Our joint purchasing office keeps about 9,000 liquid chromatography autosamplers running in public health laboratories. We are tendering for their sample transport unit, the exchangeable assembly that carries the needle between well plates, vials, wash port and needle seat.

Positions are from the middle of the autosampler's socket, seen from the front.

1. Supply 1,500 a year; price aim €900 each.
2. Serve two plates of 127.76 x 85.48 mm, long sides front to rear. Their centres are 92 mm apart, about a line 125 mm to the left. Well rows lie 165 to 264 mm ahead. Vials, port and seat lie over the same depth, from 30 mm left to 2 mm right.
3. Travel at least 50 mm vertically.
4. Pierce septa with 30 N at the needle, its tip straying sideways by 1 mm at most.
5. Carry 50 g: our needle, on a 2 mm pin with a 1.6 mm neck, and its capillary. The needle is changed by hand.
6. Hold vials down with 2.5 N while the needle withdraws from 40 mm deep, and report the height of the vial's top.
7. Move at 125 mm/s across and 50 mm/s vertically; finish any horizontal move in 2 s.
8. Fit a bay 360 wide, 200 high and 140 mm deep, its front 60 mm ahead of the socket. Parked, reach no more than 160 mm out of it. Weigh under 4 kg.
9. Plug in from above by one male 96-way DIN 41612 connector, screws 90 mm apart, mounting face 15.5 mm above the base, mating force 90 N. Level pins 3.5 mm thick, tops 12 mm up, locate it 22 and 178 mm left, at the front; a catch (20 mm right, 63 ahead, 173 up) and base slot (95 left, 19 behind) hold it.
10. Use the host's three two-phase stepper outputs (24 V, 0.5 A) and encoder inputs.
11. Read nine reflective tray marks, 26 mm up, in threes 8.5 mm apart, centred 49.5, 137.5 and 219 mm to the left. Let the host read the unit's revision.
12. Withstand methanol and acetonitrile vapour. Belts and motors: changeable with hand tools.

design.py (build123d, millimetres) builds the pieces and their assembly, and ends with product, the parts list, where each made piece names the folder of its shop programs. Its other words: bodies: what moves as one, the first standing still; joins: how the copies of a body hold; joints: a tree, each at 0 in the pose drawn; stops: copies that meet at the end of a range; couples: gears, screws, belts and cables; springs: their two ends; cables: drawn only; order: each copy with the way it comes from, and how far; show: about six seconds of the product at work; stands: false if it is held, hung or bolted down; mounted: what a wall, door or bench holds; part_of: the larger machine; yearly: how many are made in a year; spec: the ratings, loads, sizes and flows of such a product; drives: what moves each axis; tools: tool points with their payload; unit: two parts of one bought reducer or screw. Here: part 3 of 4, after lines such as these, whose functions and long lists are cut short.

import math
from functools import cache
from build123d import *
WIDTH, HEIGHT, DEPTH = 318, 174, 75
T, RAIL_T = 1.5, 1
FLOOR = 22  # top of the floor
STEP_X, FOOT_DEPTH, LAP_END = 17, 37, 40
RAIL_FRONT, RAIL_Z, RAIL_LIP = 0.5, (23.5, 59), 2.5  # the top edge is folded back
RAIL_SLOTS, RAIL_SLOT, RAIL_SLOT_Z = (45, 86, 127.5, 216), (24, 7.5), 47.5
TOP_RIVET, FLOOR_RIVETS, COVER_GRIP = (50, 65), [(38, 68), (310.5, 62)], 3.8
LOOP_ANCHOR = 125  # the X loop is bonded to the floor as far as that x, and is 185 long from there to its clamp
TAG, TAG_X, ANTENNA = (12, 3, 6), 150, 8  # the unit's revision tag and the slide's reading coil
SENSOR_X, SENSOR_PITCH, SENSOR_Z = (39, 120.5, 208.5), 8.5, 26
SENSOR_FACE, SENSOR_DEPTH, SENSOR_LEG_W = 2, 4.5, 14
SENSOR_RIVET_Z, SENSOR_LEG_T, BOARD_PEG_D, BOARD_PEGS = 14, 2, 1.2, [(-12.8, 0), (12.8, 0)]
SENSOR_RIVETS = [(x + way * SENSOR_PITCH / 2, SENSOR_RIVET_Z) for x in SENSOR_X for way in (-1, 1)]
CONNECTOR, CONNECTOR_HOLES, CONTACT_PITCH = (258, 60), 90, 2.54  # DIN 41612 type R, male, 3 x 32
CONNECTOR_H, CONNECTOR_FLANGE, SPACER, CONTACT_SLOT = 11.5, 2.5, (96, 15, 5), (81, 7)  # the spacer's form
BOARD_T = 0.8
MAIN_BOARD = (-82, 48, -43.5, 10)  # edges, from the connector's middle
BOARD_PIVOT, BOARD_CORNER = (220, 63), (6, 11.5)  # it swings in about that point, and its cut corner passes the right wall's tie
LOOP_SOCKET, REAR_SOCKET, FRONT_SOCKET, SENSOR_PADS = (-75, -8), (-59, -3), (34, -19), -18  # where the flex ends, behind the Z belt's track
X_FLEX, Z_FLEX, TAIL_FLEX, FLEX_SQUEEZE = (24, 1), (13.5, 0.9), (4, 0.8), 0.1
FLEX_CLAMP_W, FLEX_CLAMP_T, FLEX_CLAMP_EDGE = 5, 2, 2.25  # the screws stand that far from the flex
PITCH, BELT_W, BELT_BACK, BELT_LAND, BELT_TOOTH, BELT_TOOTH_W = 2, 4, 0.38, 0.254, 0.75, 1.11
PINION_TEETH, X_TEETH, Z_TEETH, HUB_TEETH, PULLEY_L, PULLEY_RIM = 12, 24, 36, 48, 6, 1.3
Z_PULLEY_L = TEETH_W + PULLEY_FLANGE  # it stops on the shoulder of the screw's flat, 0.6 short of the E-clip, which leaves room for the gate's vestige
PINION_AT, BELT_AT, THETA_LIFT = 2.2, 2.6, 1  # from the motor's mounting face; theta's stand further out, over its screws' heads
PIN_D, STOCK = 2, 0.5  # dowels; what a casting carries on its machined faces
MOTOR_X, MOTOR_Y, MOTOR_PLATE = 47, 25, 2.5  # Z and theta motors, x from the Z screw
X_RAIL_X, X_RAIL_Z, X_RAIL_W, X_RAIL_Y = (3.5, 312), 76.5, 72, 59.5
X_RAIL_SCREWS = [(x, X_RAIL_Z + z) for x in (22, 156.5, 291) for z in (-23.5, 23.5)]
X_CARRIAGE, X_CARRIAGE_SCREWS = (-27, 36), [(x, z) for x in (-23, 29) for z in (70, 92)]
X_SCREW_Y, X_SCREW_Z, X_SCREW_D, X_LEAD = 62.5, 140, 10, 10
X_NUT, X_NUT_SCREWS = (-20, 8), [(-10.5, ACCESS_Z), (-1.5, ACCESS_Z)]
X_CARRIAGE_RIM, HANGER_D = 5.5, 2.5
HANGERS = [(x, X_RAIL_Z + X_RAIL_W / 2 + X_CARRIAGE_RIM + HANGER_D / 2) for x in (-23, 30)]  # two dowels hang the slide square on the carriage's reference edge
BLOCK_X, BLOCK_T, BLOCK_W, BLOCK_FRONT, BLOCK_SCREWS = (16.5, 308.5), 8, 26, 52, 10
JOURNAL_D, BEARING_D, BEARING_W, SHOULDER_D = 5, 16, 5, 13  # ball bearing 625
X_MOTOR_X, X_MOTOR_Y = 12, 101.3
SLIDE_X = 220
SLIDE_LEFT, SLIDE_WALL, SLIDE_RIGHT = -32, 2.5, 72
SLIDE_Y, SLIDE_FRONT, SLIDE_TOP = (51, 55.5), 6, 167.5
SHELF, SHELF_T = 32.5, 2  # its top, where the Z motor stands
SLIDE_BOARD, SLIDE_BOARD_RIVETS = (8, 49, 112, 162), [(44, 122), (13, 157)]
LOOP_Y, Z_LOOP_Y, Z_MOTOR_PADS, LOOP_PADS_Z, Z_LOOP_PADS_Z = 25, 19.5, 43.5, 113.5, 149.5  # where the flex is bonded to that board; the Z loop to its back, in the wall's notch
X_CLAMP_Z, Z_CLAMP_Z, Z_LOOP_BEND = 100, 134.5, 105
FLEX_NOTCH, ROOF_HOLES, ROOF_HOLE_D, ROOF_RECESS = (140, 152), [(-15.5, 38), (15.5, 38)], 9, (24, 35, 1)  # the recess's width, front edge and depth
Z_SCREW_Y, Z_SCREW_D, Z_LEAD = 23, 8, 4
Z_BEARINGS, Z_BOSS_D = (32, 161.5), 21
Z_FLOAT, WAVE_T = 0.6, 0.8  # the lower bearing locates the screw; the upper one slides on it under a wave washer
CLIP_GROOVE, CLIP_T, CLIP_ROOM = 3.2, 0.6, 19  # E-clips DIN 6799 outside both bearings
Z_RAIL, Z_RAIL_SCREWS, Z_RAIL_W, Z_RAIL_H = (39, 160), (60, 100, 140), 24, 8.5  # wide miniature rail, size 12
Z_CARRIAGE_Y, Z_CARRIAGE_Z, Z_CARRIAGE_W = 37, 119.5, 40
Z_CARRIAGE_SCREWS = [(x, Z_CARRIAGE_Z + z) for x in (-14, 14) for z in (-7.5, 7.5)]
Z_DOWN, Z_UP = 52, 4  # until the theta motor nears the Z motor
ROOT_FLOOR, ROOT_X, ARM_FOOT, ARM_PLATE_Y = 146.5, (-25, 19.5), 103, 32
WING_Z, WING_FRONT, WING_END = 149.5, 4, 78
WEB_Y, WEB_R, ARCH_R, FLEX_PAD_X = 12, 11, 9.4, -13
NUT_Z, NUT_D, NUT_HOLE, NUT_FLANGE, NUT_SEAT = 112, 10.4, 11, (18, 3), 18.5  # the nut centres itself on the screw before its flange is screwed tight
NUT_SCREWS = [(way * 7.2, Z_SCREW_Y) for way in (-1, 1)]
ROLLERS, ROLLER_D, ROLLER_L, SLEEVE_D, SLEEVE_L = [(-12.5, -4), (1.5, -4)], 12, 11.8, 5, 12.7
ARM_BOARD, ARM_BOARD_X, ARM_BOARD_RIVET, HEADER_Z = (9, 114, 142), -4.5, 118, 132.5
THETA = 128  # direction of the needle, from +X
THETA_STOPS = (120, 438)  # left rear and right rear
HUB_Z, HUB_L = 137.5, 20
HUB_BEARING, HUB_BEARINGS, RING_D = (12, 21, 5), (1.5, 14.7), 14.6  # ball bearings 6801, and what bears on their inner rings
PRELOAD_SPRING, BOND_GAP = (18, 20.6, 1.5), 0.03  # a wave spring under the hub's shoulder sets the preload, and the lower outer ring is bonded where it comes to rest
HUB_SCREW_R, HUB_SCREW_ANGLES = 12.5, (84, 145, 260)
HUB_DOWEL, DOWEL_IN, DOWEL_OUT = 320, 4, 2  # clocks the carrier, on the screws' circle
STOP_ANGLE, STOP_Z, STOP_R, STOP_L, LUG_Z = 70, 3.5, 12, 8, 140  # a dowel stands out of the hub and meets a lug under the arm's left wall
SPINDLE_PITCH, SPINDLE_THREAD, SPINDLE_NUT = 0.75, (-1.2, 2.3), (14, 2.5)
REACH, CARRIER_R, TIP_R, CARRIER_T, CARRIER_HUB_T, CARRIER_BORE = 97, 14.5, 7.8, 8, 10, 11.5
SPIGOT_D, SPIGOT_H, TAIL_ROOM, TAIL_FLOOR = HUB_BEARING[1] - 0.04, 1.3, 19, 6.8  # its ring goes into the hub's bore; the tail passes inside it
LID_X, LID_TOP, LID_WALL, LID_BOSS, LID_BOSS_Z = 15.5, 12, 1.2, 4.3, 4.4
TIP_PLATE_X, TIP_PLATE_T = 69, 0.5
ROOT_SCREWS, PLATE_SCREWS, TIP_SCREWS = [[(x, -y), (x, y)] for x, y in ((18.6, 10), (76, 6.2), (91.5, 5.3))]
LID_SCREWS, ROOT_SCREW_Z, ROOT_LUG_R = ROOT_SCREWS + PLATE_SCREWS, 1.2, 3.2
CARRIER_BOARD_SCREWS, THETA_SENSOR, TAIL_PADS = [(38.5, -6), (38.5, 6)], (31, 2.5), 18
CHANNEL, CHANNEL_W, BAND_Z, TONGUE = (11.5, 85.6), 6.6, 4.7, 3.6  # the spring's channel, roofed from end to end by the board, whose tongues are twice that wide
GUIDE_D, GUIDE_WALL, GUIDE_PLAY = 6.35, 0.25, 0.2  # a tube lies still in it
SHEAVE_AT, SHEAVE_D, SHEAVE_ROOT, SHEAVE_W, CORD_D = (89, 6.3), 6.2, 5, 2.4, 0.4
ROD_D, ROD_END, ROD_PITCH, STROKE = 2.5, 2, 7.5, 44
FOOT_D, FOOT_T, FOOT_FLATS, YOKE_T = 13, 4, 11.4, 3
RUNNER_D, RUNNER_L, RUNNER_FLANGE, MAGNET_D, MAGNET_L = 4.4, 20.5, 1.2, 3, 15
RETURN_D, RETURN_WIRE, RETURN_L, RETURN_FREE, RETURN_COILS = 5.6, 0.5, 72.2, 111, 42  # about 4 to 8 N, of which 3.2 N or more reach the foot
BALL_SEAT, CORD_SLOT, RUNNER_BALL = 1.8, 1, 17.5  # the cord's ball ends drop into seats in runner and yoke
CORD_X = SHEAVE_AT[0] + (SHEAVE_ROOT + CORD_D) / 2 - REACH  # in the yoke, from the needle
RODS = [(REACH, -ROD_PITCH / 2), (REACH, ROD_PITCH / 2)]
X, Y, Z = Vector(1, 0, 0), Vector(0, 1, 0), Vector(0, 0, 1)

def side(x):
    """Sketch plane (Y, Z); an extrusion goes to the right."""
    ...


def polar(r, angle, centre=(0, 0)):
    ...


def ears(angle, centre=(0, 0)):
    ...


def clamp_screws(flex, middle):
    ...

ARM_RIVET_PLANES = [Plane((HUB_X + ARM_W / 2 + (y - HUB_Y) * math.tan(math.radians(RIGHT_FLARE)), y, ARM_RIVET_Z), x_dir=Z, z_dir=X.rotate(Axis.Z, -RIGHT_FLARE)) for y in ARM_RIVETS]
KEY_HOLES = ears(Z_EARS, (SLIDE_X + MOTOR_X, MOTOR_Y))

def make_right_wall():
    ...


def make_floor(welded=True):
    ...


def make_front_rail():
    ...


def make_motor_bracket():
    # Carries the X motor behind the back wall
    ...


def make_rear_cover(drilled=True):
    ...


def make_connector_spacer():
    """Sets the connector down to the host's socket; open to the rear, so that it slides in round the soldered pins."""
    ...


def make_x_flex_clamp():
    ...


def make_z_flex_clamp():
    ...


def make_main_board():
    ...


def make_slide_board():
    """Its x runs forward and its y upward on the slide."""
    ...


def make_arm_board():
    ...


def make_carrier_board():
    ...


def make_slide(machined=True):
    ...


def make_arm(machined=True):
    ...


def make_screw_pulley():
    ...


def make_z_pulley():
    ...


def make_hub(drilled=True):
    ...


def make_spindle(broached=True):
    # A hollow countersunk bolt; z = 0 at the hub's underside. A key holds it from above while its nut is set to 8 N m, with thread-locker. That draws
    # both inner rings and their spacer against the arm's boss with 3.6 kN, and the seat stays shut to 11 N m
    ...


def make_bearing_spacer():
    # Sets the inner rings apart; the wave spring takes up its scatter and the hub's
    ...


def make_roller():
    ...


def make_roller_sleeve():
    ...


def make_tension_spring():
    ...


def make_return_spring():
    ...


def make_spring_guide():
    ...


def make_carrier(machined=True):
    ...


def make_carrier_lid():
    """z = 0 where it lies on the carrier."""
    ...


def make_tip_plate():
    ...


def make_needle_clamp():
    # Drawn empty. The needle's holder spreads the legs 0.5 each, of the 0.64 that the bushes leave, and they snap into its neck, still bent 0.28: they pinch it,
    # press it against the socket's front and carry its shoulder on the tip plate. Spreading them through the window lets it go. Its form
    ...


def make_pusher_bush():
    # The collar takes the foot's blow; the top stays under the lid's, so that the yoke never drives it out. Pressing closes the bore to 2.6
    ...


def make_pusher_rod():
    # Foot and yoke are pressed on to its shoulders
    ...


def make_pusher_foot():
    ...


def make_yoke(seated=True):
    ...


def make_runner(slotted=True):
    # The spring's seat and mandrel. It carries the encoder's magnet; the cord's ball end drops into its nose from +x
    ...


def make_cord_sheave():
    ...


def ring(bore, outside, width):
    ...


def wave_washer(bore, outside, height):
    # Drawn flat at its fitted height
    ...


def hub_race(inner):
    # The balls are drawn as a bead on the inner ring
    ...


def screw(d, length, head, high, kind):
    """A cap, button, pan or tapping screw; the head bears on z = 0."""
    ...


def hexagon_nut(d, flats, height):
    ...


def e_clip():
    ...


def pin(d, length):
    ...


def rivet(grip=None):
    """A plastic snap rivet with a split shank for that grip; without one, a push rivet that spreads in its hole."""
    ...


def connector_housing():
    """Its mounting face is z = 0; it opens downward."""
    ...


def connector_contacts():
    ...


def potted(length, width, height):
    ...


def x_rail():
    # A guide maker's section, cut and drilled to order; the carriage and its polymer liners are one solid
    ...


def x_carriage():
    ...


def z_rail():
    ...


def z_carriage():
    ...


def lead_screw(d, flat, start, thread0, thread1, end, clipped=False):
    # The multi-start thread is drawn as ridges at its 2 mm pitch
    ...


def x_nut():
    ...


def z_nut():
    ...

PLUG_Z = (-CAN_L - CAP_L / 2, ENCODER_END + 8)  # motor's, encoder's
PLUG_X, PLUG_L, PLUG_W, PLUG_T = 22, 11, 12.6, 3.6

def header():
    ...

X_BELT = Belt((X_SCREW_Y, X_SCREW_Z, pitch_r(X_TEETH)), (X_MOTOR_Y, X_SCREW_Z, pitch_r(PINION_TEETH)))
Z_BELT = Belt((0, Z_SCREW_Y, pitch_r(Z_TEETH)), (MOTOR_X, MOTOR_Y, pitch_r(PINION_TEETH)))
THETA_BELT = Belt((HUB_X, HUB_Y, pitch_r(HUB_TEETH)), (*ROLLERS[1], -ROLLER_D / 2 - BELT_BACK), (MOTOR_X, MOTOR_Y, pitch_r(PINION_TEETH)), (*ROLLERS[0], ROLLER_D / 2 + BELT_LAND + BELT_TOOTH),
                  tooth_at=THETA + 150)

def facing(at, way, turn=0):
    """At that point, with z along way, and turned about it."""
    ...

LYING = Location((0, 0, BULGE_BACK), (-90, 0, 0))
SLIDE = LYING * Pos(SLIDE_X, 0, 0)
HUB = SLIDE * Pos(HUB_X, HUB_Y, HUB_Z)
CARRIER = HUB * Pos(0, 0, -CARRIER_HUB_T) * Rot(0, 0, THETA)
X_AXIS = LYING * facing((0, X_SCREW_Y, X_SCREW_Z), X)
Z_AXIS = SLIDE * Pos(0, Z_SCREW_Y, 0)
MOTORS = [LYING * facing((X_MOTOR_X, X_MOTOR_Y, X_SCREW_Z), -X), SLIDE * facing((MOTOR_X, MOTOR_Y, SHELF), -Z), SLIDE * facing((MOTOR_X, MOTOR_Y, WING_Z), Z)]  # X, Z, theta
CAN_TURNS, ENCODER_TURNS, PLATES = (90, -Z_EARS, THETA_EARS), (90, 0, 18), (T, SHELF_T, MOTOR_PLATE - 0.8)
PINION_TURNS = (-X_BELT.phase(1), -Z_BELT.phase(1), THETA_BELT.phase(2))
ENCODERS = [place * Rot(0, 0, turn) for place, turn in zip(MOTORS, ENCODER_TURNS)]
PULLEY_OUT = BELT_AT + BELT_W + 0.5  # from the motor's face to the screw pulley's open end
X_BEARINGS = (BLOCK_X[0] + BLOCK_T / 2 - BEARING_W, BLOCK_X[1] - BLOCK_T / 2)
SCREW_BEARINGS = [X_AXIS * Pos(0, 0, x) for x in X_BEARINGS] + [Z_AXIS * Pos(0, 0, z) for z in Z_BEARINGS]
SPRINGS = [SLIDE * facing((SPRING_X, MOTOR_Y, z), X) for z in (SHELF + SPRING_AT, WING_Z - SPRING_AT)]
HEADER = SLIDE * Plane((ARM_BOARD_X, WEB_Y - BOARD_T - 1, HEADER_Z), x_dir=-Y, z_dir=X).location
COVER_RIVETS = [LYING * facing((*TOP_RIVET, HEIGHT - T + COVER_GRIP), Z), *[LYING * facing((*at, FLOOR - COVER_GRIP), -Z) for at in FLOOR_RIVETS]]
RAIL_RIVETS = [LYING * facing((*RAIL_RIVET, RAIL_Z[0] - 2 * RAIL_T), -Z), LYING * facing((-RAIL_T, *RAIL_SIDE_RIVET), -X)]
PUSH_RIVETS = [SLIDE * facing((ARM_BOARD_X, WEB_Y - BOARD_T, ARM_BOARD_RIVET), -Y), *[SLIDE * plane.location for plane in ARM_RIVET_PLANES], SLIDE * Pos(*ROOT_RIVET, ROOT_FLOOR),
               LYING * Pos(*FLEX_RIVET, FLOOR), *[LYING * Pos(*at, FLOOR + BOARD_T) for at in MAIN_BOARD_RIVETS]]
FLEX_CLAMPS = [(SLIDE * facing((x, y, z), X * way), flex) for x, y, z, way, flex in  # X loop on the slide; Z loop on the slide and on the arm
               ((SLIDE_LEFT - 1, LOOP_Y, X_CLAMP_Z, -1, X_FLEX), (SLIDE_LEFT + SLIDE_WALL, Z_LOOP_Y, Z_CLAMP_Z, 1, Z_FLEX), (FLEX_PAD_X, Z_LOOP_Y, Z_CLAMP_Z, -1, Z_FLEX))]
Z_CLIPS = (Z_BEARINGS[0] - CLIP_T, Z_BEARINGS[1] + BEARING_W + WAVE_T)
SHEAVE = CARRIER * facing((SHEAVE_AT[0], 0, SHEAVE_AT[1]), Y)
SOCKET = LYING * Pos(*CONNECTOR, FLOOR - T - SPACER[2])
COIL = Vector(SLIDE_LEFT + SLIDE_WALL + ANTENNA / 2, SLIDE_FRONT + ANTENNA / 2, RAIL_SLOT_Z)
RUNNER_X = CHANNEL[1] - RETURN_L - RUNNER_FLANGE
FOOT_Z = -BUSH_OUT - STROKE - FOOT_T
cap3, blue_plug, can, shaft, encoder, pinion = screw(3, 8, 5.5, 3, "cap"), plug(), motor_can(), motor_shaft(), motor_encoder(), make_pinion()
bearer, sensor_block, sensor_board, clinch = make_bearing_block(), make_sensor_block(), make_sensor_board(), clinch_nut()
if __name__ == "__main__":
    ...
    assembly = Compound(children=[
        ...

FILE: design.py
        LYING * make_right_wall(),  # Right wall-1
        LYING * make_floor(),  # Floor-1
        LYING * make_front_rail(),  # Front rail-1
        LYING * make_rear_cover(),  # Rear cover-1
        *[place * rivet(COVER_GRIP) for place in COVER_RIVETS],  # Cover rivet
        *[place * rivet(T + RAIL_T) for place in RAIL_RIVETS],  # Rail rivet
        *[SLIDE * facing((SLIDE_LEFT - 1 - BOARD_T, *at), -X) * rivet(BOARD_T + 1 + SLIDE_WALL) for at in SLIDE_BOARD_RIVETS],  # Board rivet
        *[place * rivet() for place in PUSH_RIVETS],  # Push rivet
        *[LYING * facing((x, T + SENSOR_LEG_T, z), Y) * rivet(T + SENSOR_LEG_T) for x, z in SENSOR_RIVETS],  # Sensor rivet
        *[LYING * Pos(x, 0, SENSOR_Z) * sensor_block for x in SENSOR_X],  # Sensor block
        *[LYING * facing((x, SENSOR_FACE + BOARD_T, SENSOR_Z), -Y) * sensor_board for x in SENSOR_X],  # Sensor board
        LYING * Pos(*CONNECTOR, FLOOR) * make_main_board(),  # Main board-1
        SOCKET * make_connector_spacer(),  # Connector spacer-1
        SOCKET * connector_housing(),  # Connector-1
        SOCKET * connector_contacts(),  # Connector contacts-1
        *[SOCKET * facing((way * CONNECTOR_HOLES / 2, 0, -CONNECTOR_FLANGE), -Z) * screw(2.5, 12, 5, 2.1, "pan") for way in (-1, 1)],  # Connector screw
        *[LYING * Pos(CONNECTOR[0] + way * CONNECTOR_HOLES / 2, CONNECTOR[1], FLOOR + BOARD_T) * hexagon_nut(2.5, 5, 2) for way in (-1, 1)],  # Connector nut
        *[LYING * facing((x, DEPTH, z), Y) * clinch for x, z in X_RAIL_SCREWS],  # Clinch nut
        LYING * x_rail(),  # X rail-1
        *[LYING * facing((x, X_RAIL_Y + 5.5, z), -Y) * screw(5, 12, 8.5, 5, "cap") for x, z in X_RAIL_SCREWS],  # X rail screw
        SLIDE * x_carriage(),  # X carriage-1
        *[LYING * Plane((x, X_SCREW_Y, X_SCREW_Z), x_dir=Z * -way, z_dir=X * way).location * bearer for x, way in zip(BLOCK_X, (1, -1))],  # Bearing block
        *[LYING * facing((x, y, X_SCREW_Z + way * BLOCK_SCREWS), Y) * cap3 for x, y in zip(BLOCK_X, (DEPTH + T, DEPTH)) for way in (-1, 1)],  # Block screw
        X_AXIS * Rot(0, 0, X_BELT.phase(0)) * lead_screw(X_SCREW_D, PULLEY_L, X_MOTOR_X - PULLEY_OUT, X_BEARINGS[0] + BEARING_W, X_BEARINGS[1], X_BEARINGS[1] + BEARING_W + 1),  # X lead screw-1
        SLIDE * x_nut(),  # X lead nut-1
        *[place * ring(JOURNAL_D, 8.5, BEARING_W) for place in SCREW_BEARINGS],  # Screw bearing inner
        *[place * ring(8.6, BEARING_D, BEARING_W) for place in SCREW_BEARINGS],  # Screw bearing outer
        X_AXIS * Pos(0, 0, X_MOTOR_X - PULLEY_OUT) * Rot(0, 0, X_BELT.phase(0)) * make_screw_pulley(),  # Screw pulley-1
        Z_AXIS * Pos(0, 0, SHELF - PULLEY_OUT) * Rot(0, 0, Z_BELT.phase(0)) * make_z_pulley(),  # Z pulley-1
        LYING * Pos(0, 0, X_SCREW_Z) * make_motor_bracket(),  # Motor bracket-1
        *[place * Rot(0, 0, turn) * can for place, turn in zip(MOTORS, CAN_TURNS)],  # Motor
        *[place * Rot(0, 0, turn) * shaft for place, turn in zip(MOTORS, PINION_TURNS)],  # Motor shaft

        *[place * encoder for place in ENCODERS],  # Motor encoder
        *[place * Pos(PLUG_X, 0, z) * blue_plug for place in ENCODERS for z in PLUG_Z],  # Plug
        *[place * Pos(0, 0, PINION_AT + lift) * Rot(0, 0, turn) * pinion for place, turn, lift in zip(MOTORS, PINION_TURNS, (0, 0, THETA_LIFT))],  # Pinion
        *[place * Pos(*ear, t) * screw(3, 5, 5.7, 1.65, "button") for place, turn, t in zip(MOTORS, CAN_TURNS, PLATES) for ear in ears(turn)],  # Motor screw
        LYING * side(X_MOTOR_X - BELT_AT - BELT_W).location * X_BELT.solid(),  # X belt-1
        SLIDE * Pos(0, 0, SHELF - BELT_AT - BELT_W) * Z_BELT.solid(),  # Z belt-1
        SLIDE * Pos(0, 0, WING_Z + BELT_AT + THETA_LIFT) * THETA_BELT.solid(),  # Theta belt-1
        *[place * make_tension_spring() for place in SPRINGS],  # Tension spring
        SLIDE * make_slide(),  # Slide-1
        *[SLIDE * facing((x, SLIDE_Y[0], z), Y) * pin(HANGER_D, 8) for x, z in HANGERS],  # Slide dowel
        FLEX_CLAMPS[0][0] * make_x_flex_clamp(),  # X flex clamp-1
        *[place * make_z_flex_clamp() for place, _ in FLEX_CLAMPS[1:]],  # Z flex clamp
        *[place * Pos(x, 0, FLEX_CLAMP_T) * screw(2, 5, 4, 1.6, "pan") for place, flex in FLEX_CLAMPS for x in clamp_screws(flex, 0)],  # Clamp screw
        *[SLIDE * facing((x, SLIDE_Y[0], z), -Y) * cap3 for x, z in X_CARRIAGE_SCREWS],  # Slide screw
        *[SLIDE * facing((x, SLIDE_Y[1] + 4, z), Y) * cap3 for x, z in X_NUT_SCREWS],  # X nut screw
        SLIDE * Plane((SLIDE_LEFT - 1, 0, 0), x_dir=-Y, z_dir=-X).location * make_slide_board(),  # Slide board-1
        SLIDE * Pos(COIL) * potted(ANTENNA, ANTENNA, ANTENNA),  # Tag antenna-1
        LYING * Pos(TAG_X, RAIL_FRONT + RAIL_T + TAG[1] / 2, RAIL_SLOT_Z) * potted(*TAG),  # Revision tag-1
        SLIDE * z_rail(),  # Z rail-1
        *[SLIDE * facing((0, SLIDE_Y[0] - 4, z), -Y) * screw(4, 8, 7, 4, "cap") for z in Z_RAIL_SCREWS],  # Z rail screw
        SLIDE * z_carriage(),  # Z carriage-1
        Z_AXIS * Rot(0, 0, Z_BELT.phase(0)) * lead_screw(Z_SCREW_D, Z_PULLEY_L, SHELF - PULLEY_OUT, Z_BEARINGS[0] + BEARING_W, Z_BEARINGS[1] - Z_FLOAT, Z_CLIPS[1] + CLIP_T + 0.05, True),  # Z lead screw-1
        *[Z_AXIS * Pos(0, 0, z) * e_clip() for z in Z_CLIPS],  # Clip
        Z_AXIS * Pos(0, 0, Z_CLIPS[1] - WAVE_T) * wave_washer(5.2, 8, WAVE_T),  # Wave washer-1
        Z_AXIS * Pos(0, 0, NUT_Z) * z_nut(),  # Z lead nut-1
        *[SLIDE * facing((*at, NUT_Z - NUT_FLANGE[1]), -Z) * screw(2, 6, 3.8, 2, "cap") for at in NUT_SCREWS],  # Z nut screw
        SLIDE * make_arm(),  # Arm-1
        *[SLIDE * facing((x, ARM_PLATE_Y, z), -Y) * cap3 for x, z in Z_CARRIAGE_SCREWS],  # Arm screw
        SLIDE * facing((ARM_BOARD_X, WEB_Y, ARM_BOARD_RIVET), -Y) * make_arm_board(),  # Arm board-1
        HEADER * header(),  # Header-1
        HEADER * blue_plug,  # Plug-7
        *[SLIDE * Pos(*at, ROOT_FLOOR + 0.2) * make_roller() for at in ROLLERS],  # Roller
        *[SLIDE * Pos(*at, ROOT_FLOOR) * make_roller_sleeve() for at in ROLLERS],  # Roller sleeve
        *[SLIDE * Pos(*at, ROOT_FLOOR + SLEEVE_L) * screw(3, 16, 5.7, 1.65, "button") for at in ROLLERS],  # Roller screw
        HUB * make_spindle(),  # Spindle-1
        HUB * Pos(0, 0, HUB_BEARINGS[0] - SPINDLE_NUT[1]) * hexagon_nut(HUB_BEARING[0], *SPINDLE_NUT),  # Spindle nut-1
        HUB * Pos(0, 0, HUB_BEARINGS[0] + HUB_BEARING[2]) * make_bearing_spacer(),  # Bearing spacer-1
        HUB * Pos(0, 0, HUB_BEARINGS[0] + HUB_BEARING[2]) * wave_washer(*PRELOAD_SPRING),  # Preload spring-1
        *[HUB * Pos(0, 0, z) * hub_race(inner=True) for z in HUB_BEARINGS],  # Hub bearing inner
        *[HUB * Pos(0, 0, z) * hub_race(inner=False) for z in HUB_BEARINGS],  # Hub bearing outer
        HUB * Rot(0, 0, THETA) * make_hub(),  # Hub-1
        HUB * Rot(0, 0, THETA + STOP_ANGLE) * facing((STOP_R, 0, STOP_Z), X) * pin(PIN_D, STOP_L),  # Stop pin-1
        HUB * Pos(*polar(HUB_SCREW_R, THETA + HUB_DOWEL), -DOWEL_OUT) * pin(PIN_D, DOWEL_IN + DOWEL_OUT),  # Hub dowel-1
        CARRIER * make_carrier(),  # Carrier-1
        *[CARRIER * facing((*polar(HUB_SCREW_R, a), 2.5), -Z) * screw(2.5, 12, 4.5, 2.5, "cap") for a in HUB_SCREW_ANGLES],  # Carrier screw
        CARRIER * Pos(0, 0, CARRIER_T) * make_carrier_board(),  # Carrier board-1
        *[CARRIER * Pos(*at, CARRIER_T + BOARD_T) * screw(2, 5, 4, 1.6, "pan") for at in CARRIER_BOARD_SCREWS],  # Board screw
        CARRIER * Pos(0, 0, CARRIER_T) * make_carrier_lid(),  # Carrier lid-1
        *[CARRIER * facing((*at, ROOT_SCREW_Z if at in ROOT_SCREWS else -TIP_PLATE_T), -Z) * screw(2.2, 9.5, 4.2, 1.8, "tapping") for at in LID_SCREWS],  # Lid screw
        CARRIER * make_needle_clamp(),  # Needle clamp-1
        CARRIER * Pos(0, 0, -TIP_PLATE_T) * make_tip_plate(),  # Tip plate-1
        *[CARRIER * facing((*at, -TIP_PLATE_T), -Z) * screw(1.6, 4, 3.2, 1.3, "pan") for at in TIP_SCREWS],  # Tip screw
        SHEAVE * Pos(0, 0, -7) * pin(PIN_D, 14),  # Cord pin-1
        SHEAVE * make_cord_sheave(),  # Cord sheave-1
        CARRIER * facing((RUNNER_X, 0, BAND_Z), X, 90) * make_runner(),  # Runner-1
        CARRIER * facing((RUNNER_X, 0, BAND_Z), X) * pin(MAGNET_D, MAGNET_L),  # Magnet-1
        CARRIER * facing((RUNNER_X + RUNNER_FLANGE, 0, BAND_Z), X) * make_return_spring(),  # Return spring-1
        CARRIER * facing((CHANNEL[0] + GUIDE_PLAY, 0, BAND_Z), X) * make_spring_guide(),  # Spring guide-1
        *[CARRIER * Pos(*at) * make_pusher_bush() for at in RODS],  # Pusher bush
        *[CARRIER * Pos(*at, FOOT_Z + 0.5) * make_pusher_rod() for at in RODS],  # Pusher rod
        CARRIER * Pos(REACH, 0, FOOT_Z) * make_pusher_foot(),  # Pusher foot-1
        CARRIER * Pos(REACH, 0, LID_TOP) * make_yoke(),  # Yoke-1
    ])


# ---------------------------------------------------------------- the product
def point(place, *at):
    return [round(v, 3) for v in (place * Pos(*at)).position]


def way(*direction, place=LYING):
    return [round(a - b, 3) for a, b in zip(point(place, *direction), point(place, 0, 0, 0))]


def copies(name, *numbers):
    return [f"{name}-{n}" for n in numbers]


def made(folder, material, finish, **more):
    return {"folder": folder, "material": material, "finish": finish, **more}


def bought(name, material, finish, grams, **more):
    return {"bought": name, "material": material, "finish": finish, "grams": grams, **more}


def standard(name):
    return {"bought": name, "finish": "stainless steel"}


def tapped(d, pitch, start, end):
    return {"male": False, "d": d, "pitch": pitch, "from": list(start), "to": list(end)}


def put(names, direction=None, travel=30, place=LYING, **more):
    step = {"put": [names] if isinstance(names, str) else names, **more}
    return {**step, "from": way(*direction, place=place), "travel": travel} if direction else step


def hinge(name, on, place, **more):
    return {"name": name, "type": "hinge", "on": on, "moves": name, "at": point(place, 0, 0, 0), "axis": way(0, 0, 1, place=place), **more}


def flex(strands, d, *stations):
    """A flex circuit, drawn as strands side by side. A station is (body, place, its middle, its heading, the way across it)."""
    return [{"d": d, "finish": AMBER, "through": [[body, point(place, *(Vector(at) + Vector(across).normalized() * d * (k - (strands - 1) / 2))), way(*Vector(heading).normalized(), place=place)]
                                                 for body, place, at, heading, across in stations]} for k in range(strands)]


def lead(motor, socket, body, across=Y):
    """The station where a flex enters that motor's plug (0) or its encoder's (1)."""
    return body, ENCODERS[motor], (PLUG_X + PLUG_L, 0, PLUG_Z[socket]), -X, across


def x_motor_flex(k):
    """From the main board under the back wall, and up inside the rear cover."""
    x, y, socket = X_MOTOR_X - PLUG_Z[k], DEPTH + 3.7, CONNECTOR[0] + REAR_SOCKET[0] + 5 * k - 2.5
    return flex(5, 0.8, ("frame", LYING, (socket, CONNECTOR[1] + REAR_SOCKET[1] + 4.5, IN_SOCKET), Y, X), ("frame", LYING, (socket - 16, y - 1, 28.5 + 4.5 * k), (-1, 0.1, 0.1), Z),
                ("frame", LYING, (80, y, 30 + 4.5 * k), -X, Z), ("frame", LYING, (32 + 4.5 * k, y, 72), Z, X), ("frame", LYING, (x, y, 96), Z, X),
                ("frame", LYING, (x, 88, 102), Y, X), lead(0, k, "frame"))


def z_motor_flex(k):
    """From the slide board down the slide's left wall, one upon the other, and behind its plate."""
    left, y, z, behind = SLIDE_LEFT - 2.3, Z_MOTOR_PADS + 2.5, 32.7 - 4 * k, SLIDE_Y[1] + 2
    return flex(5, 0.8, ("slide", SLIDE, (left, Z_MOTOR_PADS + 2 - 4 * k, LOOP_PADS_Z), -Z, Y), ("slide", SLIDE, (left - 0.9 * k, y, X_CLAMP_Z + 3), -Z, Y), ("slide", SLIDE, (left - 0.9 * k, y, 50), -Z, Y),
                ("slide", SLIDE, (left + 4, behind, z), X, Z), ("slide", SLIDE, (55, behind, z), X, Z), ("slide", SLIDE, (80, 46, z + 8 + 15 * k), (0.3, -1, 0.4), Z),
                ("slide", SLIDE, (MOTOR_X + PLUG_X + PLUG_L + 3, MOTOR_Y + 6, SHELF - PLUG_Z[k] - 1), (0, -1, 0.2), Z), lead(1, k, "slide"))


def z_loop(lane):
    """From the slide board's back through the wall's notch, down under the slide's clamp, round, and up under the arm's."""
    y, half = Z_LOOP_Y + Z_FLEX[0] / 3 * lane, Z_FLEX[1] / 2
    down, up = SLIDE_LEFT + SLIDE_WALL + half, FLEX_PAD_X - half
    return [("slide", SLIDE, (SLIDE_LEFT - 1 + half, y, Z_LOOP_PADS_Z), -Z, Y), ("slide", SLIDE, (down, y, FLEX_NOTCH[0]), -Z, Y), ("slide", SLIDE, (down, y, Z_LOOP_BEND), -Z, Y),
            ("arm", SLIDE, (up, y, Z_LOOP_BEND), Z, Y), ("arm", SLIDE, (up, y, Z_CLAMP_Z + FLEX_CLAMP_W / 2), Z, Y)]


def theta_motor_flex(k):
    """On from the Z loop through the arm's window, behind the belt and over the wing's end."""
    over, out = 154.5 + 1.2 * k, PLUG_X + PLUG_L + 3.2 + 1.2 * k
    return flex(5, Z_FLEX[1], *z_loop(k), ("arm", SLIDE, (-15 - 1.2 * k, Z_LOOP_Y + Z_FLEX[0] / 3 * k, ROOT_FLOOR), Z, Y), ("arm", SLIDE, (-2, 33.5, over), X, Y), ("arm", SLIDE, (WING_END - 3, 34.5, over), X, Y),
                ("arm", ENCODERS[2], (out, 0, -2), -Z, Y), ("arm", ENCODERS[2], (out, 0, PLUG_Z[k] + 4), -Z, Y), lead(2, k, "arm"))


def sensor_flex(n):
    """From the back of that sensor board along the floor, round the key hole and the end of the Z pinion's track, to the main board."""
    x, lane, socket, low = SENSOR_X[n] + SENSOR_PADS, 12.3 - 3.05 * n, CONNECTOR[0] + FRONT_SOCKET[0] + 5 * n - 5, FLOOR + 0.32
    run = [("frame", LYING, (at, y, low), X, -Y) for at, y in ((x + 20, lane), (SENSOR_X[2] + 20, lane), (KEY_HOLES[0][0] - 20, lane - 2), (KEY_HOLES[0][0], lane - 2))]
    cross = [("frame", LYING, (KEY_HOLES[0][0] + 6 + 3.1 * n, y, low + BOARD_T), Y, X) for y in (CONNECTOR[1] + MAIN_BOARD[2], 30)]
    return flex(5, 0.6, ("frame", LYING, (x, SENSOR_FACE + BOARD_T + 0.3, SENSOR_Z), (1, 0.2, 0), Z), *run, *cross, ("frame", LYING, (socket, CONNECTOR[1] + FRONT_SOCKET[1] - 4.5, IN_SOCKET), Y, X))


def motor_group(n):
    place = MOTORS[n - 1]
    return {"group": f"motor {n}", "steps": [put([f"Motor-{n}", f"Motor shaft-{n}", f"Motor encoder-{n}"]), put(f"Pinion-{n}", Z, 12, place), put(copies("Plug", 2 * n - 1, 2 * n), X, 10, ENCODERS[n - 1])]}


def sensor_steps(n):
    return [{"group": f"sensor {n}", "steps": [put(f"Sensor block-{n}"), put(f"Sensor board-{n}", Y, 10)]}, put(f"@sensor {n}", path=[way(0, 0, 14), way(0, -20, 0)]),
            put(copies("Sensor rivet", 2 * n - 1, 2 * n), Y, 10)]


def bearing(kind, n):
    return [f"{kind} bearing inner-{n}", f"{kind} bearing outer-{n}"]


STEEL, FREE_STEEL, HARD_STEEL, SPRING_STEEL, BRASS = "stainless steel 304", "stainless steel 303", "stainless steel 420", "stainless spring steel 301", "brass C360"
CAST, ALUMINIUM, ACETAL, FILLED = "aluminium A356", "aluminium 6061-T6", "acetal (POM)", "PBT-GF30"
SHEET, BLASTED, BLACK, AMBER = "stainless steel", "aluminium", "black plastic", "#e08018 plastic"
MOTOR = "PM35 can stepper motor, 48 steps, 24 V 0.5 A, with 512-line optical encoder HEDS-5500"
X_GUIDE, Z_GUIDE = "wide low-profile linear guide 72, aluminium rail and sliding carriage", "profile rail and carriage, wide miniature 12"
X_SCREW, Z_SCREW = f"lead screw {X_SCREW_D} x {X_LEAD} with preloaded polymer nut, ends machined", f"lead screw {Z_SCREW_D} x {Z_LEAD}, PTFE-coated, with flanged polymer nut, ends machined"
HUB_BALLS = "ball bearing 6801, 12 x 21 x 5, static rating 1040 N"
DIN = "DIN 41612 connector, type R, male, 96 ways"
X_LEFT = BLOCK_X[0] + BLOCK_T / 2 - SLIDE_X - SLIDE_LEFT
X_RIGHT = BLOCK_X[1] - BLOCK_T / 2 - SLIDE_X - SLIDE_RIGHT
STRAIGHT = 270 - THETA
MOTOR_RUNNING, MOTOR_STALL, MOTOR_DRAG, BELT_EFFICIENCY = 0.028, 0.045, 0.0024, 0.95  # N m; the drag is that of the motor's bushes under the belt's pull
MOTOR_RATED, MOTOR_PEAK = [torque * BELT_EFFICIENCY - MOTOR_DRAG for torque in (MOTOR_RUNNING, MOTOR_STALL)]
X_GAIN = X_TEETH / PINION_TEETH * math.tau * 0.55 / (X_LEAD / 1000)  # N for each N m, at 55% efficiency
Z_GAIN = Z_TEETH / PINION_TEETH * math.tau * 0.58 / (Z_LEAD / 1000)  # the coated screw's friction is 0.12
THETA_GAIN = HUB_TEETH / PINION_TEETH
ON_FLOOR, IN_SOCKET = FLOOR + X_FLEX[1] / 2 + 0.02, FLOOR + BOARD_T + 1.2

product = {
    "name": "Autosampler sample transport unit",
    "yearly": 1500,
    "pieces": {
        "Back": made("back", STEEL, SHEET), "Left wall": made("left_wall", STEEL, SHEET), "Right wall": made("right_wall", STEEL, SHEET),
        "Floor": made("floor", STEEL, SHEET), "Front rail": made("front_rail", STEEL, SHEET), "Motor bracket": made("motor_bracket", STEEL, SHEET),
        "Rear cover": made("rear_cover", "PP", BLACK), "Sensor block": made("sensor_block", FILLED, BLACK, set=True), "Connector spacer": made("connector_spacer", ACETAL, BLACK),
        "Main board": made("main_board", "FR4", AMBER), "Sensor board": made("sensor_board", "FR4", BLACK), "Slide board": made("slide_board", "FR4", "#d9a863 plastic"),
        "Arm board": made("arm_board", "FR4", "#c9b75a plastic"), "Carrier board": made("carrier_board", "FR4", AMBER),
        "Bearing block": made("bearing_block", ALUMINIUM, "aluminium"),
        "Slide": made("slide", CAST, BLASTED),
        "Arm": made("arm", CAST, BLASTED), "X flex clamp": made("x_flex_clamp", FILLED, BLACK), "Z flex clamp": made("z_flex_clamp", FILLED, BLACK),
        "Carrier": made("carrier", CAST, BLASTED),
        "Pinion": made("pinion", ACETAL, BLACK), "Screw pulley": made("screw_pulley", ACETAL, BLACK), "Z pulley": made("z_pulley", ACETAL, BLACK), "Hub": made("hub", ALUMINIUM, "aluminium"),
        "Spindle": made("spindle", FREE_STEEL, SHEET, threads=[{"male": True, "d": HUB_BEARING[0], "pitch": SPINDLE_PITCH, "from": [0, 0, SPINDLE_THREAD[0]], "to": [0, 0, SPINDLE_THREAD[1]]}]),
        "Bearing spacer": made("bearing_spacer", FREE_STEEL, SHEET), "Cord sheave": made("cord_sheave", ACETAL, "white plastic"),
        "Roller": made("roller", ACETAL, "white plastic"), "Roller sleeve": made("roller_sleeve", FREE_STEEL, SHEET),
        "Tension spring": made("tension_spring", SPRING_STEEL, SHEET), "Return spring": made("return_spring", SPRING_STEEL, SHEET),
        "Carrier lid": made("carrier_lid", FILLED, BLACK), "Tip plate": made("tip_plate", STEEL, SHEET), "Needle clamp": made("needle_clamp", SPRING_STEEL, "blackened steel"),
        "Pusher bush": made("pusher_bush", ACETAL, BLACK), "Pusher rod": made("pusher_rod", HARD_STEEL, SHEET),
        "Pusher foot": made("pusher_foot", FREE_STEEL, SHEET), "Yoke": made("yoke", BRASS, "brass"), "Runner": made("runner", ACETAL, "white plastic"),
        "Spring guide": made("spring_guide", ACETAL, "white plastic"),
        "Motor": bought(MOTOR, "steel", "zinc steel", 62, threads=[tapped(3, 0.5, (*ear, 0), (*ear, -2.5)) for ear in ears(0)]),
        "Motor shaft": bought(MOTOR, "steel", "steel", 0.9), "Motor encoder": bought(MOTOR, "PBT", BLACK, 20),
        "Plug": bought("flex crimp plug, 2.54 pitch, keyed", "PBT", "#1f56c4 plastic", 0.6), "Header": bought("shrouded pin header, 2.54 pitch, 5 ways", "PBT", BLACK, 0.4),
        "Connector": bought(DIN, "PBT", "#bdb8a6 plastic", 9), "Connector contacts": bought(DIN, "brass", "gold", 5),
        "Tag antenna": bought("potted ferrite antenna coil, 125 kHz, 400 uH", "PBT", BLACK, 1.2), "Revision tag": bought("stick transponder, 125 kHz, 12 x 6 x 3", "PBT", BLACK, 0.4),
        "X rail": bought(X_GUIDE, "aluminium", "aluminium", 475),
        "X carriage": bought(X_GUIDE, "aluminium", "aluminium", 85, threads=[tapped(3, 0.5, (x, SLIDE_Y[1], z), (x, X_RAIL_Y, z)) for x, z in X_CARRIAGE_SCREWS]),
        "Z rail": bought(Z_GUIDE, "bearing steel", "ground steel", 180),
        "Z carriage": bought(Z_GUIDE, "bearing steel", "ground steel", 70, threads=[tapped(3, 0.5, (x, Z_CARRIAGE_Y, z), (x, Z_CARRIAGE_Y + 3.6, z)) for x, z in Z_CARRIAGE_SCREWS]),
        "X lead screw": bought(X_SCREW, "stainless steel", SHEET, 150), "X lead nut": bought(X_SCREW, "acetal", BLACK, 10),
        "Z lead screw": bought(Z_SCREW, "stainless steel", "steel", 42),
        "Z lead nut": bought(Z_SCREW, "acetal", BLACK, 2),
        "Screw bearing inner": {"bought": "BEARING 625"}, "Screw bearing outer": {"bought": "BEARING 625"},
        "Hub bearing inner": bought(HUB_BALLS, "bearing steel", "steel", 2.8), "Hub bearing outer": bought(HUB_BALLS, "bearing steel", "steel", 3.4),
        "Spindle nut": bought("panel nut M12 x 0.75, 14 across flats, 2.5 high", "stainless steel", SHEET, 1.1, threads=[tapped(HUB_BEARING[0], SPINDLE_PITCH, (0, 0, 0), (0, 0, SPINDLE_NUT[1]))]),
        "Wave washer": bought("wave washer, gap type, 5.2 x 8, 1.5 free, 25 N at 0.8", "spring steel", "steel", 0.1, flexible=True),
        "Preload spring": bought("wave spring, two nested turns, {} x {}, 2.2 free, 100 N at {}".format(*PRELOAD_SPRING), "spring steel", "steel", 0.4, flexible=True),
        **{f"{axis} belt": bought(f"timing belt round-tooth 2 mm, {BELT_W} wide, endless, {belt.teeth} teeth", "rubber", "#b5581a plastic", round(belt.teeth * 0.01, 1), flexible=True)
           for axis, belt in (("X", X_BELT), ("Z", Z_BELT), ("Theta", THETA_BELT))},
        **{f"{name} rivet": bought(f"plastic snap rivet 3, grip {grip:g}", "PA6", BLACK, 0.08, flexible=True)
           for name, grip in (("Cover", COVER_GRIP), ("Rail", T + RAIL_T), ("Board", BOARD_T + 1 + SLIDE_WALL), ("Sensor", T + SENSOR_LEG_T))},
        "Push rivet": bought("plastic push rivet 3, expanding", "PA6", BLACK, 0.08),
        # The machine screws carry a locking patch
        "Clinch nut": standard("CLINCH M5"), "X rail screw": standard("ISO4762 M5x12"), "Z rail screw": standard("ISO4762 M4x8"),
        **{name: standard("ISO4762 M3x8") for name in ("Block screw", "Slide screw", "X nut screw", "Arm screw")},
        "Motor screw": standard("ISO7380 M3x5"), "Roller screw": standard("ISO7380 M3x16"), "Carrier screw": standard("ISO4762 M2.5x12"),
        "Connector screw": standard("ISO7045 M2.5x12"), "Connector nut": standard("ISO4032 M2.5"), "Board screw": standard("ISO7045 M2x5"),
        "Tip screw": standard("ISO7045 M1.6x4"), "Lid screw": standard("TAPPING 2.2x9.5"), "Cord pin": standard("ISO2338 2x14"), "Clip": standard(f"DIN6799 {CLIP_GROOVE}"),
        "Clamp screw": standard("ISO7045 M2x5"), "Z nut screw": standard("ISO4762 M2x6"),
        "Slide dowel": standard(f"ISO2338 {HANGER_D}x8"), "Stop pin": standard(f"ISO2338 2x{STOP_L}"), "Hub dowel": standard("ISO2338 2x6"),
        "Magnet": bought(f"rod magnet {MAGNET_D} x {MAGNET_L}, neodymium, axial", "steel", "nickel", 0.8),
    },
    "bodies": {
        "frame": ["Back-1"],
        "x screw": ["X lead screw-1", "Screw pulley-1", *copies("Screw bearing inner", 1, 2)],
        "x rotor": ["Motor shaft-1", "Pinion-1"],
        "slide": ["Slide-1", "X carriage-1", "X lead nut-1", *copies("Slide screw", 1, 2, 3, 4), *copies("X nut screw", 1, 2), "Slide board-1", *copies("Board rivet", 1, 2), "Tag antenna-1", "Z rail-1",
                  *copies("Z rail screw", 1, 2, 3), *copies("Screw bearing outer", 3, 4), "Motor-2", "Motor encoder-2", *copies("Plug", 3, 4), *copies("Motor screw", 3, 4), "Z belt-1", "Tension spring-1",
                  *copies("Slide dowel", 1, 2), "X flex clamp-1", "Z flex clamp-1", *copies("Clamp screw", 1, 2, 3, 4)],
        "z screw": ["Z lead screw-1", "Z pulley-1", *copies("Screw bearing inner", 3, 4), *copies("Clip", 1, 2), "Wave washer-1"],
        "z rotor": ["Motor shaft-2", "Pinion-2"],
        "arm": ["Arm-1", "Z carriage-1", "Z lead nut-1", *copies("Arm screw", 1, 2, 3, 4), "Arm board-1", "Header-1", *copies("Plug", 5, 6, 7), *copies("Push rivet", 1, 2, 3, 4), "Motor-3", "Motor encoder-3",
                *copies("Motor screw", 5, 6), "Theta belt-1", "Tension spring-2", *copies("Roller sleeve", 1, 2), *copies("Roller screw", 1, 2), "Spindle-1", "Spindle nut-1", "Bearing spacer-1",
                *copies("Hub bearing inner", 1, 2), *copies("Z nut screw", 1, 2), "Z flex clamp-2", *copies("Clamp screw", 5, 6)],
        "theta rotor": ["Motor shaft-3", "Pinion-3"],
        "left roller": ["Roller-1"], "right roller": ["Roller-2"],
        "carrier": ["Carrier-1", "Hub-1", *copies("Hub bearing outer", 1, 2), *copies("Carrier screw", 1, 2, 3), "Carrier board-1", *copies("Board screw", 1, 2), "Carrier lid-1", *copies("Lid screw", 1, 2, 3, 4),
                    "Needle clamp-1", "Tip plate-1", *copies("Tip screw", 1, 2), "Cord pin-1", "Return spring-1", *copies("Pusher bush", 1, 2), "Stop pin-1", "Hub dowel-1",
                    "Preload spring-1", "Spring guide-1"],
        "sheave": ["Cord sheave-1"],
        "pusher": ["Pusher foot-1", "Yoke-1", *copies("Pusher rod", 1, 2)],
        "runner": ["Runner-1", "Magnet-1"],
    },
    "joins": [
        *[[a, f"{b} wall-1", "weld"] for a in ("Back-1", "Floor-1") for b in ("Left", "Right")], ["Floor-1", "Back-1", "weld"],  # spot welds on the laps and ties
        *[[nut, "Back-1", "press"] for nut in copies("Clinch nut", 1, 2, 3, 4, 5, 6)],
        ["Cover rivet-1", "Back-1", "snap"], *[[name, "Floor-1", "snap"] for name in copies("Cover rivet", 2, 3)],
        *[[f"{name} rivet-{n}", piece, "snap"] for name, piece in (("Rail", "Left wall-1"), ("Board", "Slide-1")) for n in (1, 2)],
        *[[f"Push rivet-{n}", piece, "press"] for n, piece in enumerate(["Arm-1"] * 4 + ["Floor-1"] * 3, 1)],
        ["Tag antenna-1", "Slide-1", "glue"], ["Revision tag-1", "Front rail-1", "glue"],
        *[[f"Sensor block-{n}", f"Sensor board-{n}", "stake"] for n in (1, 2, 3)], *[[f"Sensor rivet-{n}", "Floor-1", "snap"] for n in range(1, 7)],
        ["Header-1", "Arm board-1", "solder"], ["Connector contacts-1", "Main board-1", "solder"], ["Plug-7", "Header-1", "press"],  # plugs hold by their contacts' friction and come off by hand
        *[[f"Plug-{n}", f"Motor encoder-{(n + 1) // 2}", "press"] for n in range(1, 7)],
        *[[f"Pinion-{n}", f"Motor shaft-{n}", "press"] for n in (1, 2, 3)],  # these five are driven by a flat, and kept on by the shaft's barbs
        ["Screw pulley-1", "X lead screw-1", "press"], ["Z pulley-1", "Z lead screw-1", "press"],
        *[[f"Screw bearing inner-{n}", f"{axis} lead screw-1", "press"] for n, axis in enumerate("XXZ", 1)],
        *[[f"Screw bearing outer-{n}", seat, "press"] for n, seat in enumerate(("Bearing block-1", "Bearing block-2", "Slide-1", "Slide-1"), 1)],
        ["Hub bearing outer-1", "Hub-1", "glue"], ["Hub bearing outer-2", "Hub-1", "press"],  # the retaining compound cures after the spindle's nut is tight
        *[[clip, "Z lead screw-1", "snap"] for clip in copies("Clip", 1, 2)],
        *[[dowel, "Slide-1", "press"] for dowel in copies("Slide dowel", 1, 2)], ["Stop pin-1", "Hub-1", "press"], ["Hub dowel-1", "Hub-1", "press"],
        ["Cord pin-1", "Carrier-1", "press"], ["Magnet-1", "Runner-1", "press"],
        *[[bush, "Carrier-1", "press"] for bush in copies("Pusher bush", 1, 2)],
        *[[rod, piece, "press"] for rod in copies("Pusher rod", 1, 2) for piece in ("Pusher foot-1", "Yoke-1")],
    ],
    "joints": [
        {"name": "x", "type": "slide", "on": "frame", "moves": "slide", "at": point(SLIDE, 0, X_RAIL_Y, X_RAIL_Z), "axis": way(1, 0, 0), "range": [X_LEFT, X_RIGHT]},
        {"name": "z", "type": "slide", "on": "slide", "moves": "arm", "at": point(SLIDE, 0, SLIDE_Y[0] - Z_RAIL_H, Z_CARRIAGE_Z), "axis": way(0, 0, 1), "range": [-Z_DOWN, Z_UP]},  # the encoders then are 1 apart
        hinge("theta", "arm", HUB * Pos(0, 0, HUB_L / 2), moves="carrier", range=[stop - THETA for stop in THETA_STOPS]),
        {"name": "pusher", "type": "slide", "on": "carrier", "moves": "pusher", "at": point(CARRIER, REACH, 0, 0), "axis": way(0, 0, 1), "range": [0, STROKE]},
        {"name": "runner", "type": "slide", "on": "carrier", "moves": "runner", "at": point(CARRIER, RUNNER_X, 0, BAND_Z), "axis": way(1, 0, 0, place=CARRIER), "range": [0, STROKE]},
        hinge("x screw", "frame", SCREW_BEARINGS[0]), hinge("z screw", "slide", SCREW_BEARINGS[2]),
        hinge("x rotor", "frame", MOTORS[0]), hinge("z rotor", "slide", MOTORS[1]), hinge("theta rotor", "arm", MOTORS[2]), hinge("sheave", "carrier", SHEAVE),
        *[hinge(f"{hand} roller", "arm", SLIDE * Pos(*at, ROOT_FLOOR + 6)) for hand, at in zip(("left", "right"), ROLLERS)],
    ],
    "stops": [
        {"joint": "x", "at": X_LEFT, "between": ["Slide-1", "Bearing block-1"]}, {"joint": "x", "at": X_RIGHT, "between": ["Slide-1", "Bearing block-2"]},
        {"joint": "z", "at": -Z_DOWN, "between": ["Arm-1", "Slide-1"]}, {"joint": "z", "at": Z_UP, "between": ["Arm-1", "Slide-1"]},
        *[{"joint": "theta", "at": stop - THETA, "between": ["Stop pin-1", "Arm-1"]} for stop in THETA_STOPS],
        {"joint": "pusher", "at": 0, "between": ["Yoke-1", "Carrier lid-1"]}, {"joint": "pusher", "at": STROKE, "between": ["Pusher foot-1", "Pusher bush-1"]},
    ],

    "couples": [
        {"follows": "x screw", "drive": "x", "ratio": -360 / X_LEAD, "between": ["X lead screw-1", "X lead nut-1"], "unit": True},
        {"follows": "z screw", "drive": "z", "ratio": -360 / Z_LEAD, "between": ["Z lead screw-1", "Z lead nut-1"], "unit": True},
        {"follows": "x rotor", "drive": "x screw", "between": ["Pinion-1", "Screw pulley-1"], "belt": "X belt-1"},
        {"follows": "z rotor", "drive": "z screw", "between": ["Pinion-2", "Z pulley-1"], "belt": "Z belt-1"},
        {"follows": "theta rotor", "drive": "theta", "between": ["Pinion-3", "Hub-1"], "belt": "Theta belt-1"},
        {"follows": "left roller", "drive": "theta", "between": ["Roller-1", "Hub-1"], "belt": "Theta belt-1"},
        {"follows": "right roller", "drive": "theta", "between": ["Roller-2", "Hub-1"], "belt": "Theta belt-1", "crossed": True},
        {"follows": "runner", "drive": "pusher", "ratio": 1, "cable": True},
    ],
    "springs": [{"copy": "Return spring-1", "from": ["carrier", point(CARRIER, CHANNEL[1], 0, BAND_Z)], "to": ["runner", point(CARRIER, CHANNEL[1] - RETURN_L, 0, BAND_Z)]}],
    # Ratings hold at piercing and starting speed. At top speed about 60% is left (X, 1,200 steps a second) or 40% (Z, 1,800).
    # Z pierces at 8 mm/s: 66 N against 39, which is 30 for the septum, 5.6 for the pusher and 8.4 for the guide's drag, less the arm's 5. At full stroke the pusher takes 9.3 N.
    # Unpowered, the arm's weight puts 0.4 mN m on the motor, which its drag and detent hold.
    # The host reads the motor's lag and stops Z at 72 N. A full stall of 110 N puts 810 N on each theta bearing, 78% of its static rating, and about 145 MPa on the arm, whose A356 is in temper T6.
    # Theta homes to the left: the sensor sees its flag, 2 above it, only within 5 degrees of the left stop; there it stands under the flag's middle, and the stop gives the zero.
    "drives": [
        {"joint": "x", "by": ["Motor-1", "Motor shaft-1"], "rated": round(MOTOR_RATED * X_GAIN), "peak": round(MOTOR_PEAK * X_GAIN), "speed": 125, "brake": False},
        {"joint": "z", "by": ["Motor-2", "Motor shaft-2"], "rated": int(MOTOR_RATED * Z_GAIN), "peak": int(MOTOR_PEAK * Z_GAIN), "speed": 50, "brake": False},
        {"joint": "theta", "by": ["Motor-3", "Motor shaft-3"], "rated": round(MOTOR_RATED * THETA_GAIN, 2), "peak": round(MOTOR_PEAK * THETA_GAIN, 2), "speed": 180, "brake": False},
    ],
    "tools": [{"on": "Carrier-1", "at": point(CARRIER, REACH, 0, 0), "payload_kg": 0.05}],
    # Supply, drivers and stop circuit are the host's; all comes through the 96-way connector.
    #   24 V chopped, 0.5 A a phase, from the host's three stepper drivers: X motor by the rear flex; Z motor by the X loop and the slide's branch; theta motor by the X and Z loops.
    #   5 V, 0.4 A, from the host's logic supply: the three encoders beside their motors' leads; nine tray sensors by the front flex; X home sensor on the main board;
    #   Z home sensor and tag reader on the slide board by the X loop; pusher encoder (two-wire bus) and theta home sensor on the carrier board by both loops and the tail.
    #   The twelve reflective sensors go to a converter on the main board, on the same bus; the host compares each with a threshold taught at the final test. Every other signal returns to a host input.
    #   There is no brake, fan or stop button: the host cuts a motor on overcurrent or time-out.
    # Each flex is a flat polyimide circuit 0.25 thick whose loops roll as the axes move; it is drawn as round strands through fixed points,
    # as thick as its stiffened ends
    "cables": [
        # X loop: 24 conductors, without a twist, so that the front one is ground at both ends. It is bonded to the floor as far as LOOP_ANCHOR, then runs free, round and up through
        # its clamp to the slide board. It bends no tighter than R 23; at the left stop it stands 3.7 off the wall and lies flat on the floor, 3 under the Z pulley.
        *flex(X_FLEX[0], X_FLEX[1], ("frame", LYING, (CONNECTOR[0] + LOOP_SOCKET[0] - 4.5, CONNECTOR[1] + LOOP_SOCKET[1], IN_SOCKET), -X, Y), ("frame", LYING, (158, 41, ON_FLOOR), (-1, -0.8, 0), (-0.55, 1, 0)),
              ("frame", LYING, (LOOP_ANCHOR, LOOP_Y, ON_FLOOR), -X, Y), ("frame", LYING, (LOOP_ANCHOR - 39, LOOP_Y, FLOOR + 19), (-0.3, 0, 1), Y), ("slide", SLIDE, (-70, LOOP_Y, 81), (1, 0, 0.1), Y),
              *[("slide", SLIDE, (SLIDE_LEFT - 1 - X_FLEX[1] / 2 - out, LOOP_Y, z), Z, Y) for out, z in ((0, X_CLAMP_Z - 3), (0, X_CLAMP_Z + 3), (BOARD_T, SLIDE_BOARD[2] - 0.5), (BOARD_T, LOOP_PADS_Z))]),
        *x_motor_flex(0), *x_motor_flex(1), *z_motor_flex(0), *z_motor_flex(1), *theta_motor_flex(0), *theta_motor_flex(1), *sensor_flex(0), *sensor_flex(1), *sensor_flex(2),
        # the Z loop's branch round the fence to the arm board
        *flex(5, Z_FLEX[1], *z_loop(-1), ("arm", SLIDE, (FLEX_PAD_X - 0.6, 9, 140.2), -Y, Z), ("arm", SLIDE, (-10.2, 2.5, 137), (1, 0, -0.8), Z),
              ("arm", SLIDE, (ARM_BOARD_X - 3.5, WEB_Y - BOARD_T - 0.5, 130), (0, 1, -0.5), Z)),
        # the tag antenna's leads, up the slide's left wall and round its edge
        *flex(2, 0.6, ("slide", SLIDE, COIL + (-3, 0, ANTENNA / 2), Z, Y), ("slide", SLIDE, (SLIDE_LEFT + SLIDE_WALL + 0.6, COIL.Y - 1, 96), Z, Y),
              ("slide", SLIDE, (SLIDE_LEFT + SLIDE_WALL / 2, SLIDE_FRONT - 0.8, 106), (-1, 0, 0.6), Z), ("slide", SLIDE, (SLIDE_LEFT - 1.3 - BOARD_T, COIL.Y, LOOP_PADS_Z), Z, Y)),
        # carrier tail: from its lands under the lid's rear wall, which clamps it, and round the bore under the spindle's nut
        *flex(5, TAIL_FLEX[1], *[("carrier", CARRIER, (x, y, z + TAIL_FLEX[1] / 2), -X, Y) for x, y, z in ((TAIL_PADS, 0, CARRIER_T + BOARD_T), (CHANNEL[0], 0, CARRIER_T + BOARD_T), (9, 0, CARRIER_T),
                                                                                                         (0, 7.4, TAIL_FLOOR), (-9, 0, CARRIER_T), (1 - CARRIER_R, 0, CARRIER_T))],
              ("arm", SLIDE, (14, -136, 130), (1, -0.1, 0), Z), ("arm", SLIDE, (21.5, -122, 130), (-0.2, 1, 0), Z),
              ("arm", SLIDE, (14, -70, 132), (-0.12, 1, 0), (0.5, 0, 1)), ("arm", SLIDE, (ARM_BOARD_X, WEB_Y - BOARD_T - 1 - PLUG_L, HEADER_Z), Y, Z)),
        # pusher's cord: braided aramid, made to length with a 1.6 ball crimped on each end; it drops through the spring and under the sheave
        {"d": CORD_D, "finish": "white plastic", "through": [["runner", point(CARRIER, RUNNER_X + RUNNER_BALL, 0, BAND_Z), way(1, 0, 0, place=CARRIER)],
                                                     ["carrier", point(CARRIER, SHEAVE_AT[0], 0, SHEAVE_AT[1] - (SHEAVE_ROOT + CORD_D) / 2), way(1, 0, 0, place=CARRIER)],
                                                     ["carrier", point(CARRIER, REACH + CORD_X, 0, SHEAVE_AT[1]), way(0, 0, 1)],
                                                     ["pusher", point(CARRIER, REACH + CORD_X, 0, LID_TOP + YOKE_T - BALL_SEAT), way(0, 0, 1)]]},
    ],
    # The belts are endless, and are looped over their pulleys with the motor's screws loose and the motor pushed in along its slots; then the screws are tightened.
    # The theta belt, 1.4 thick, slips up round the hub through a gap of 2 and goes through the neck to its pinion; the rollers are set into it afterwards.
    "order": [
        put("Back-1"), put(copies("Clinch nut", 1, 2, 3, 4, 5, 6), Y), put("Left wall-1", -X), put("Right wall-1", X, 60), put("Floor-1", -Z),
        {"group": "main board", "steps": [put("Main board-1"), put(["Connector-1", "Connector contacts-1"], -Z)]},
        put("@main board", Y, 70, turn={"at": point(LYING, *BOARD_PIVOT, FLOOR), "axis": way(0, 0, 1), "angle": 90}), put("Connector spacer-1", path=[way(0, -15, 0), way(0, 0, -30)]),
        put(copies("Connector nut", 1, 2), path=[way(0, 0, 45), way(-20, -70, 0)]), put(copies("Connector screw", 1, 2), -Z), put(copies("Push rivet", 5, 6, 7), Z, 10),
        {"group": "x guide", "steps": [put(["X rail-1", "X carriage-1"])]},
        put("@x guide", (-1, -0.6, 0), 330, turn={"at": point(LYING, X_RAIL_X[1], X_RAIL_Y, 0), "axis": way(0, 0, 1), "angle": 30}),
        put(copies("X rail screw", 1, 2, 3, 4, 5, 6), -Y, 80),
        {"group": "x screw", "steps": [put(["X lead screw-1", "X lead nut-1"]), put(bearing("Screw", 1), -X), put(bearing("Screw", 2), X), put("Bearing block-1", -X), put("Bearing block-2", X), put("Screw pulley-1", -X)]},
        put("@x screw", -X, 330), put("Motor bracket-1", Y), put(copies("Block screw", 1, 2, 3, 4), Y),
        motor_group(1), put("@motor 1", X, 12), put(copies("Motor screw", 1, 2), -X), put("X belt-1", in_place="wound"),
        {"group": "hub", "steps": [put("Hub-1"), put("Hub dowel-1", -Z), put("Stop pin-1", (*polar(1, STOP_ANGLE), 0), 10, CARRIER),
                                   put(bearing("Hub", 2), Z), put("Bearing spacer-1", -Z), put("Preload spring-1", -Z), put(bearing("Hub", 1), -Z)]},
        motor_group(3),
        {"group": "arm board", "steps": [put("Arm board-1"), put("Header-1", -Y)]},
        {"group": "arm", "steps": [put("Arm-1"), put("@hub", -Z), put("Spindle-1", Z), put("Spindle nut-1", -Z), put("Push rivet-4", Z), put("Z lead nut-1", -Z), put(copies("Z nut screw", 1, 2), -Z),
                                   put("Tension spring-2", X, 70), put("@motor 3", path=[way(1.4, 0, 0), way(0, 0, -12), way(60, 0, 0)]), put(copies("Motor screw", 5, 6), Z), put("Theta belt-1", in_place="wound"),
                                   put(copies("Roller", 1, 2), Z), put(copies("Roller sleeve", 1, 2), Z), put(copies("Roller screw", 1, 2), Z),
                                   put("@arm board", -Y), put("Push rivet-1", -Y), put(copies("Push rivet", 2, 3), ARM_RIVET_PLANES[0].z_dir),
                                   put("Z flex clamp-2", -X), put(copies("Clamp screw", 5, 6), -X)]},
        motor_group(2),
        {"group": "z guide", "steps": [put(["Z rail-1", "Z carriage-1"])]},
        {"group": "slide", "steps": [put("Slide-1"), put(copies("Slide dowel", 1, 2), Y), put("Tag antenna-1", -Y), put("Z flex clamp-1", path=[way(4, 0, 0), way(0, -40, 0)]), put(copies("Clamp screw", 3, 4), X, 10),
                                     put("@z guide", -Y, 60), put("Z rail screw-1", -Y, 60), put(copies("Z rail screw", 2, 3), -Y, 60, aside={"Z carriage-1": way(0, 0, -48)}),
                                     put("Tension spring-1", X, 70), put("@motor 2", path=[way(1.4, 0, 0), way(0, 0, 12), way(0, -60, 0)]), put(copies("Motor screw", 3, 4), -Z),
                                     put("@arm", -Y, 60), put(copies("Arm screw", 1, 2, 3, 4), -Y, 60), put("Z lead screw-1", Z, 160), put(bearing("Screw", 3), -Z), put(bearing("Screw", 4), Z), put("Wave washer-1", Z),
                                     *[put(f"Clip-{n}", path=[way(-5.5, 0, 0), way(0, 0, out)]) for n, out in ((1, -15), (2, 15))],
                                     put("Z pulley-1", -Z), put("Z belt-1", in_place="wound"), put("Slide board-1", -X), put(copies("Board rivet", 1, 2), -X),
                                     put("X flex clamp-1", -X), put(copies("Clamp screw", 1, 2), -X)]},
        *sensor_steps(3),
        put("@slide", path=[way(0, -0.5, 0), way(-140, 0, 0), way(0, 0, -2.4), way(0, -70, 0)]), put(copies("Slide screw", 1, 2, 3, 4), -Y, 70), put(copies("X nut screw", 1, 2), Y),
        *sensor_steps(1), *sensor_steps(2),
        {"group": "front rail", "steps": [put("Front rail-1"), put("Revision tag-1", Y, 10)]}, put("@front rail", -Y, turn={"at": point(LYING, STEP_X - 2.5, 0, RAIL_Z[0] - RAIL_T), "axis": way(0, -1, 0), "angle": 6}),
        put("Rail rivet-1", -Z), put("Rail rivet-2", -X),
        put("Rear cover-1", Y, 70), put("Cover rivet-1", Z), put(copies("Cover rivet", 2, 3), -Z),
        {"group": "runner", "steps": [put("Runner-1"), put("Magnet-1", -X, 15, CARRIER), put("Return spring-1", X, 20, CARRIER), put("Spring guide-1", X, 80, CARRIER)]},
        {"group": "foot", "steps": [put("Pusher foot-1"), put(copies("Pusher rod", 1, 2), Z)]},
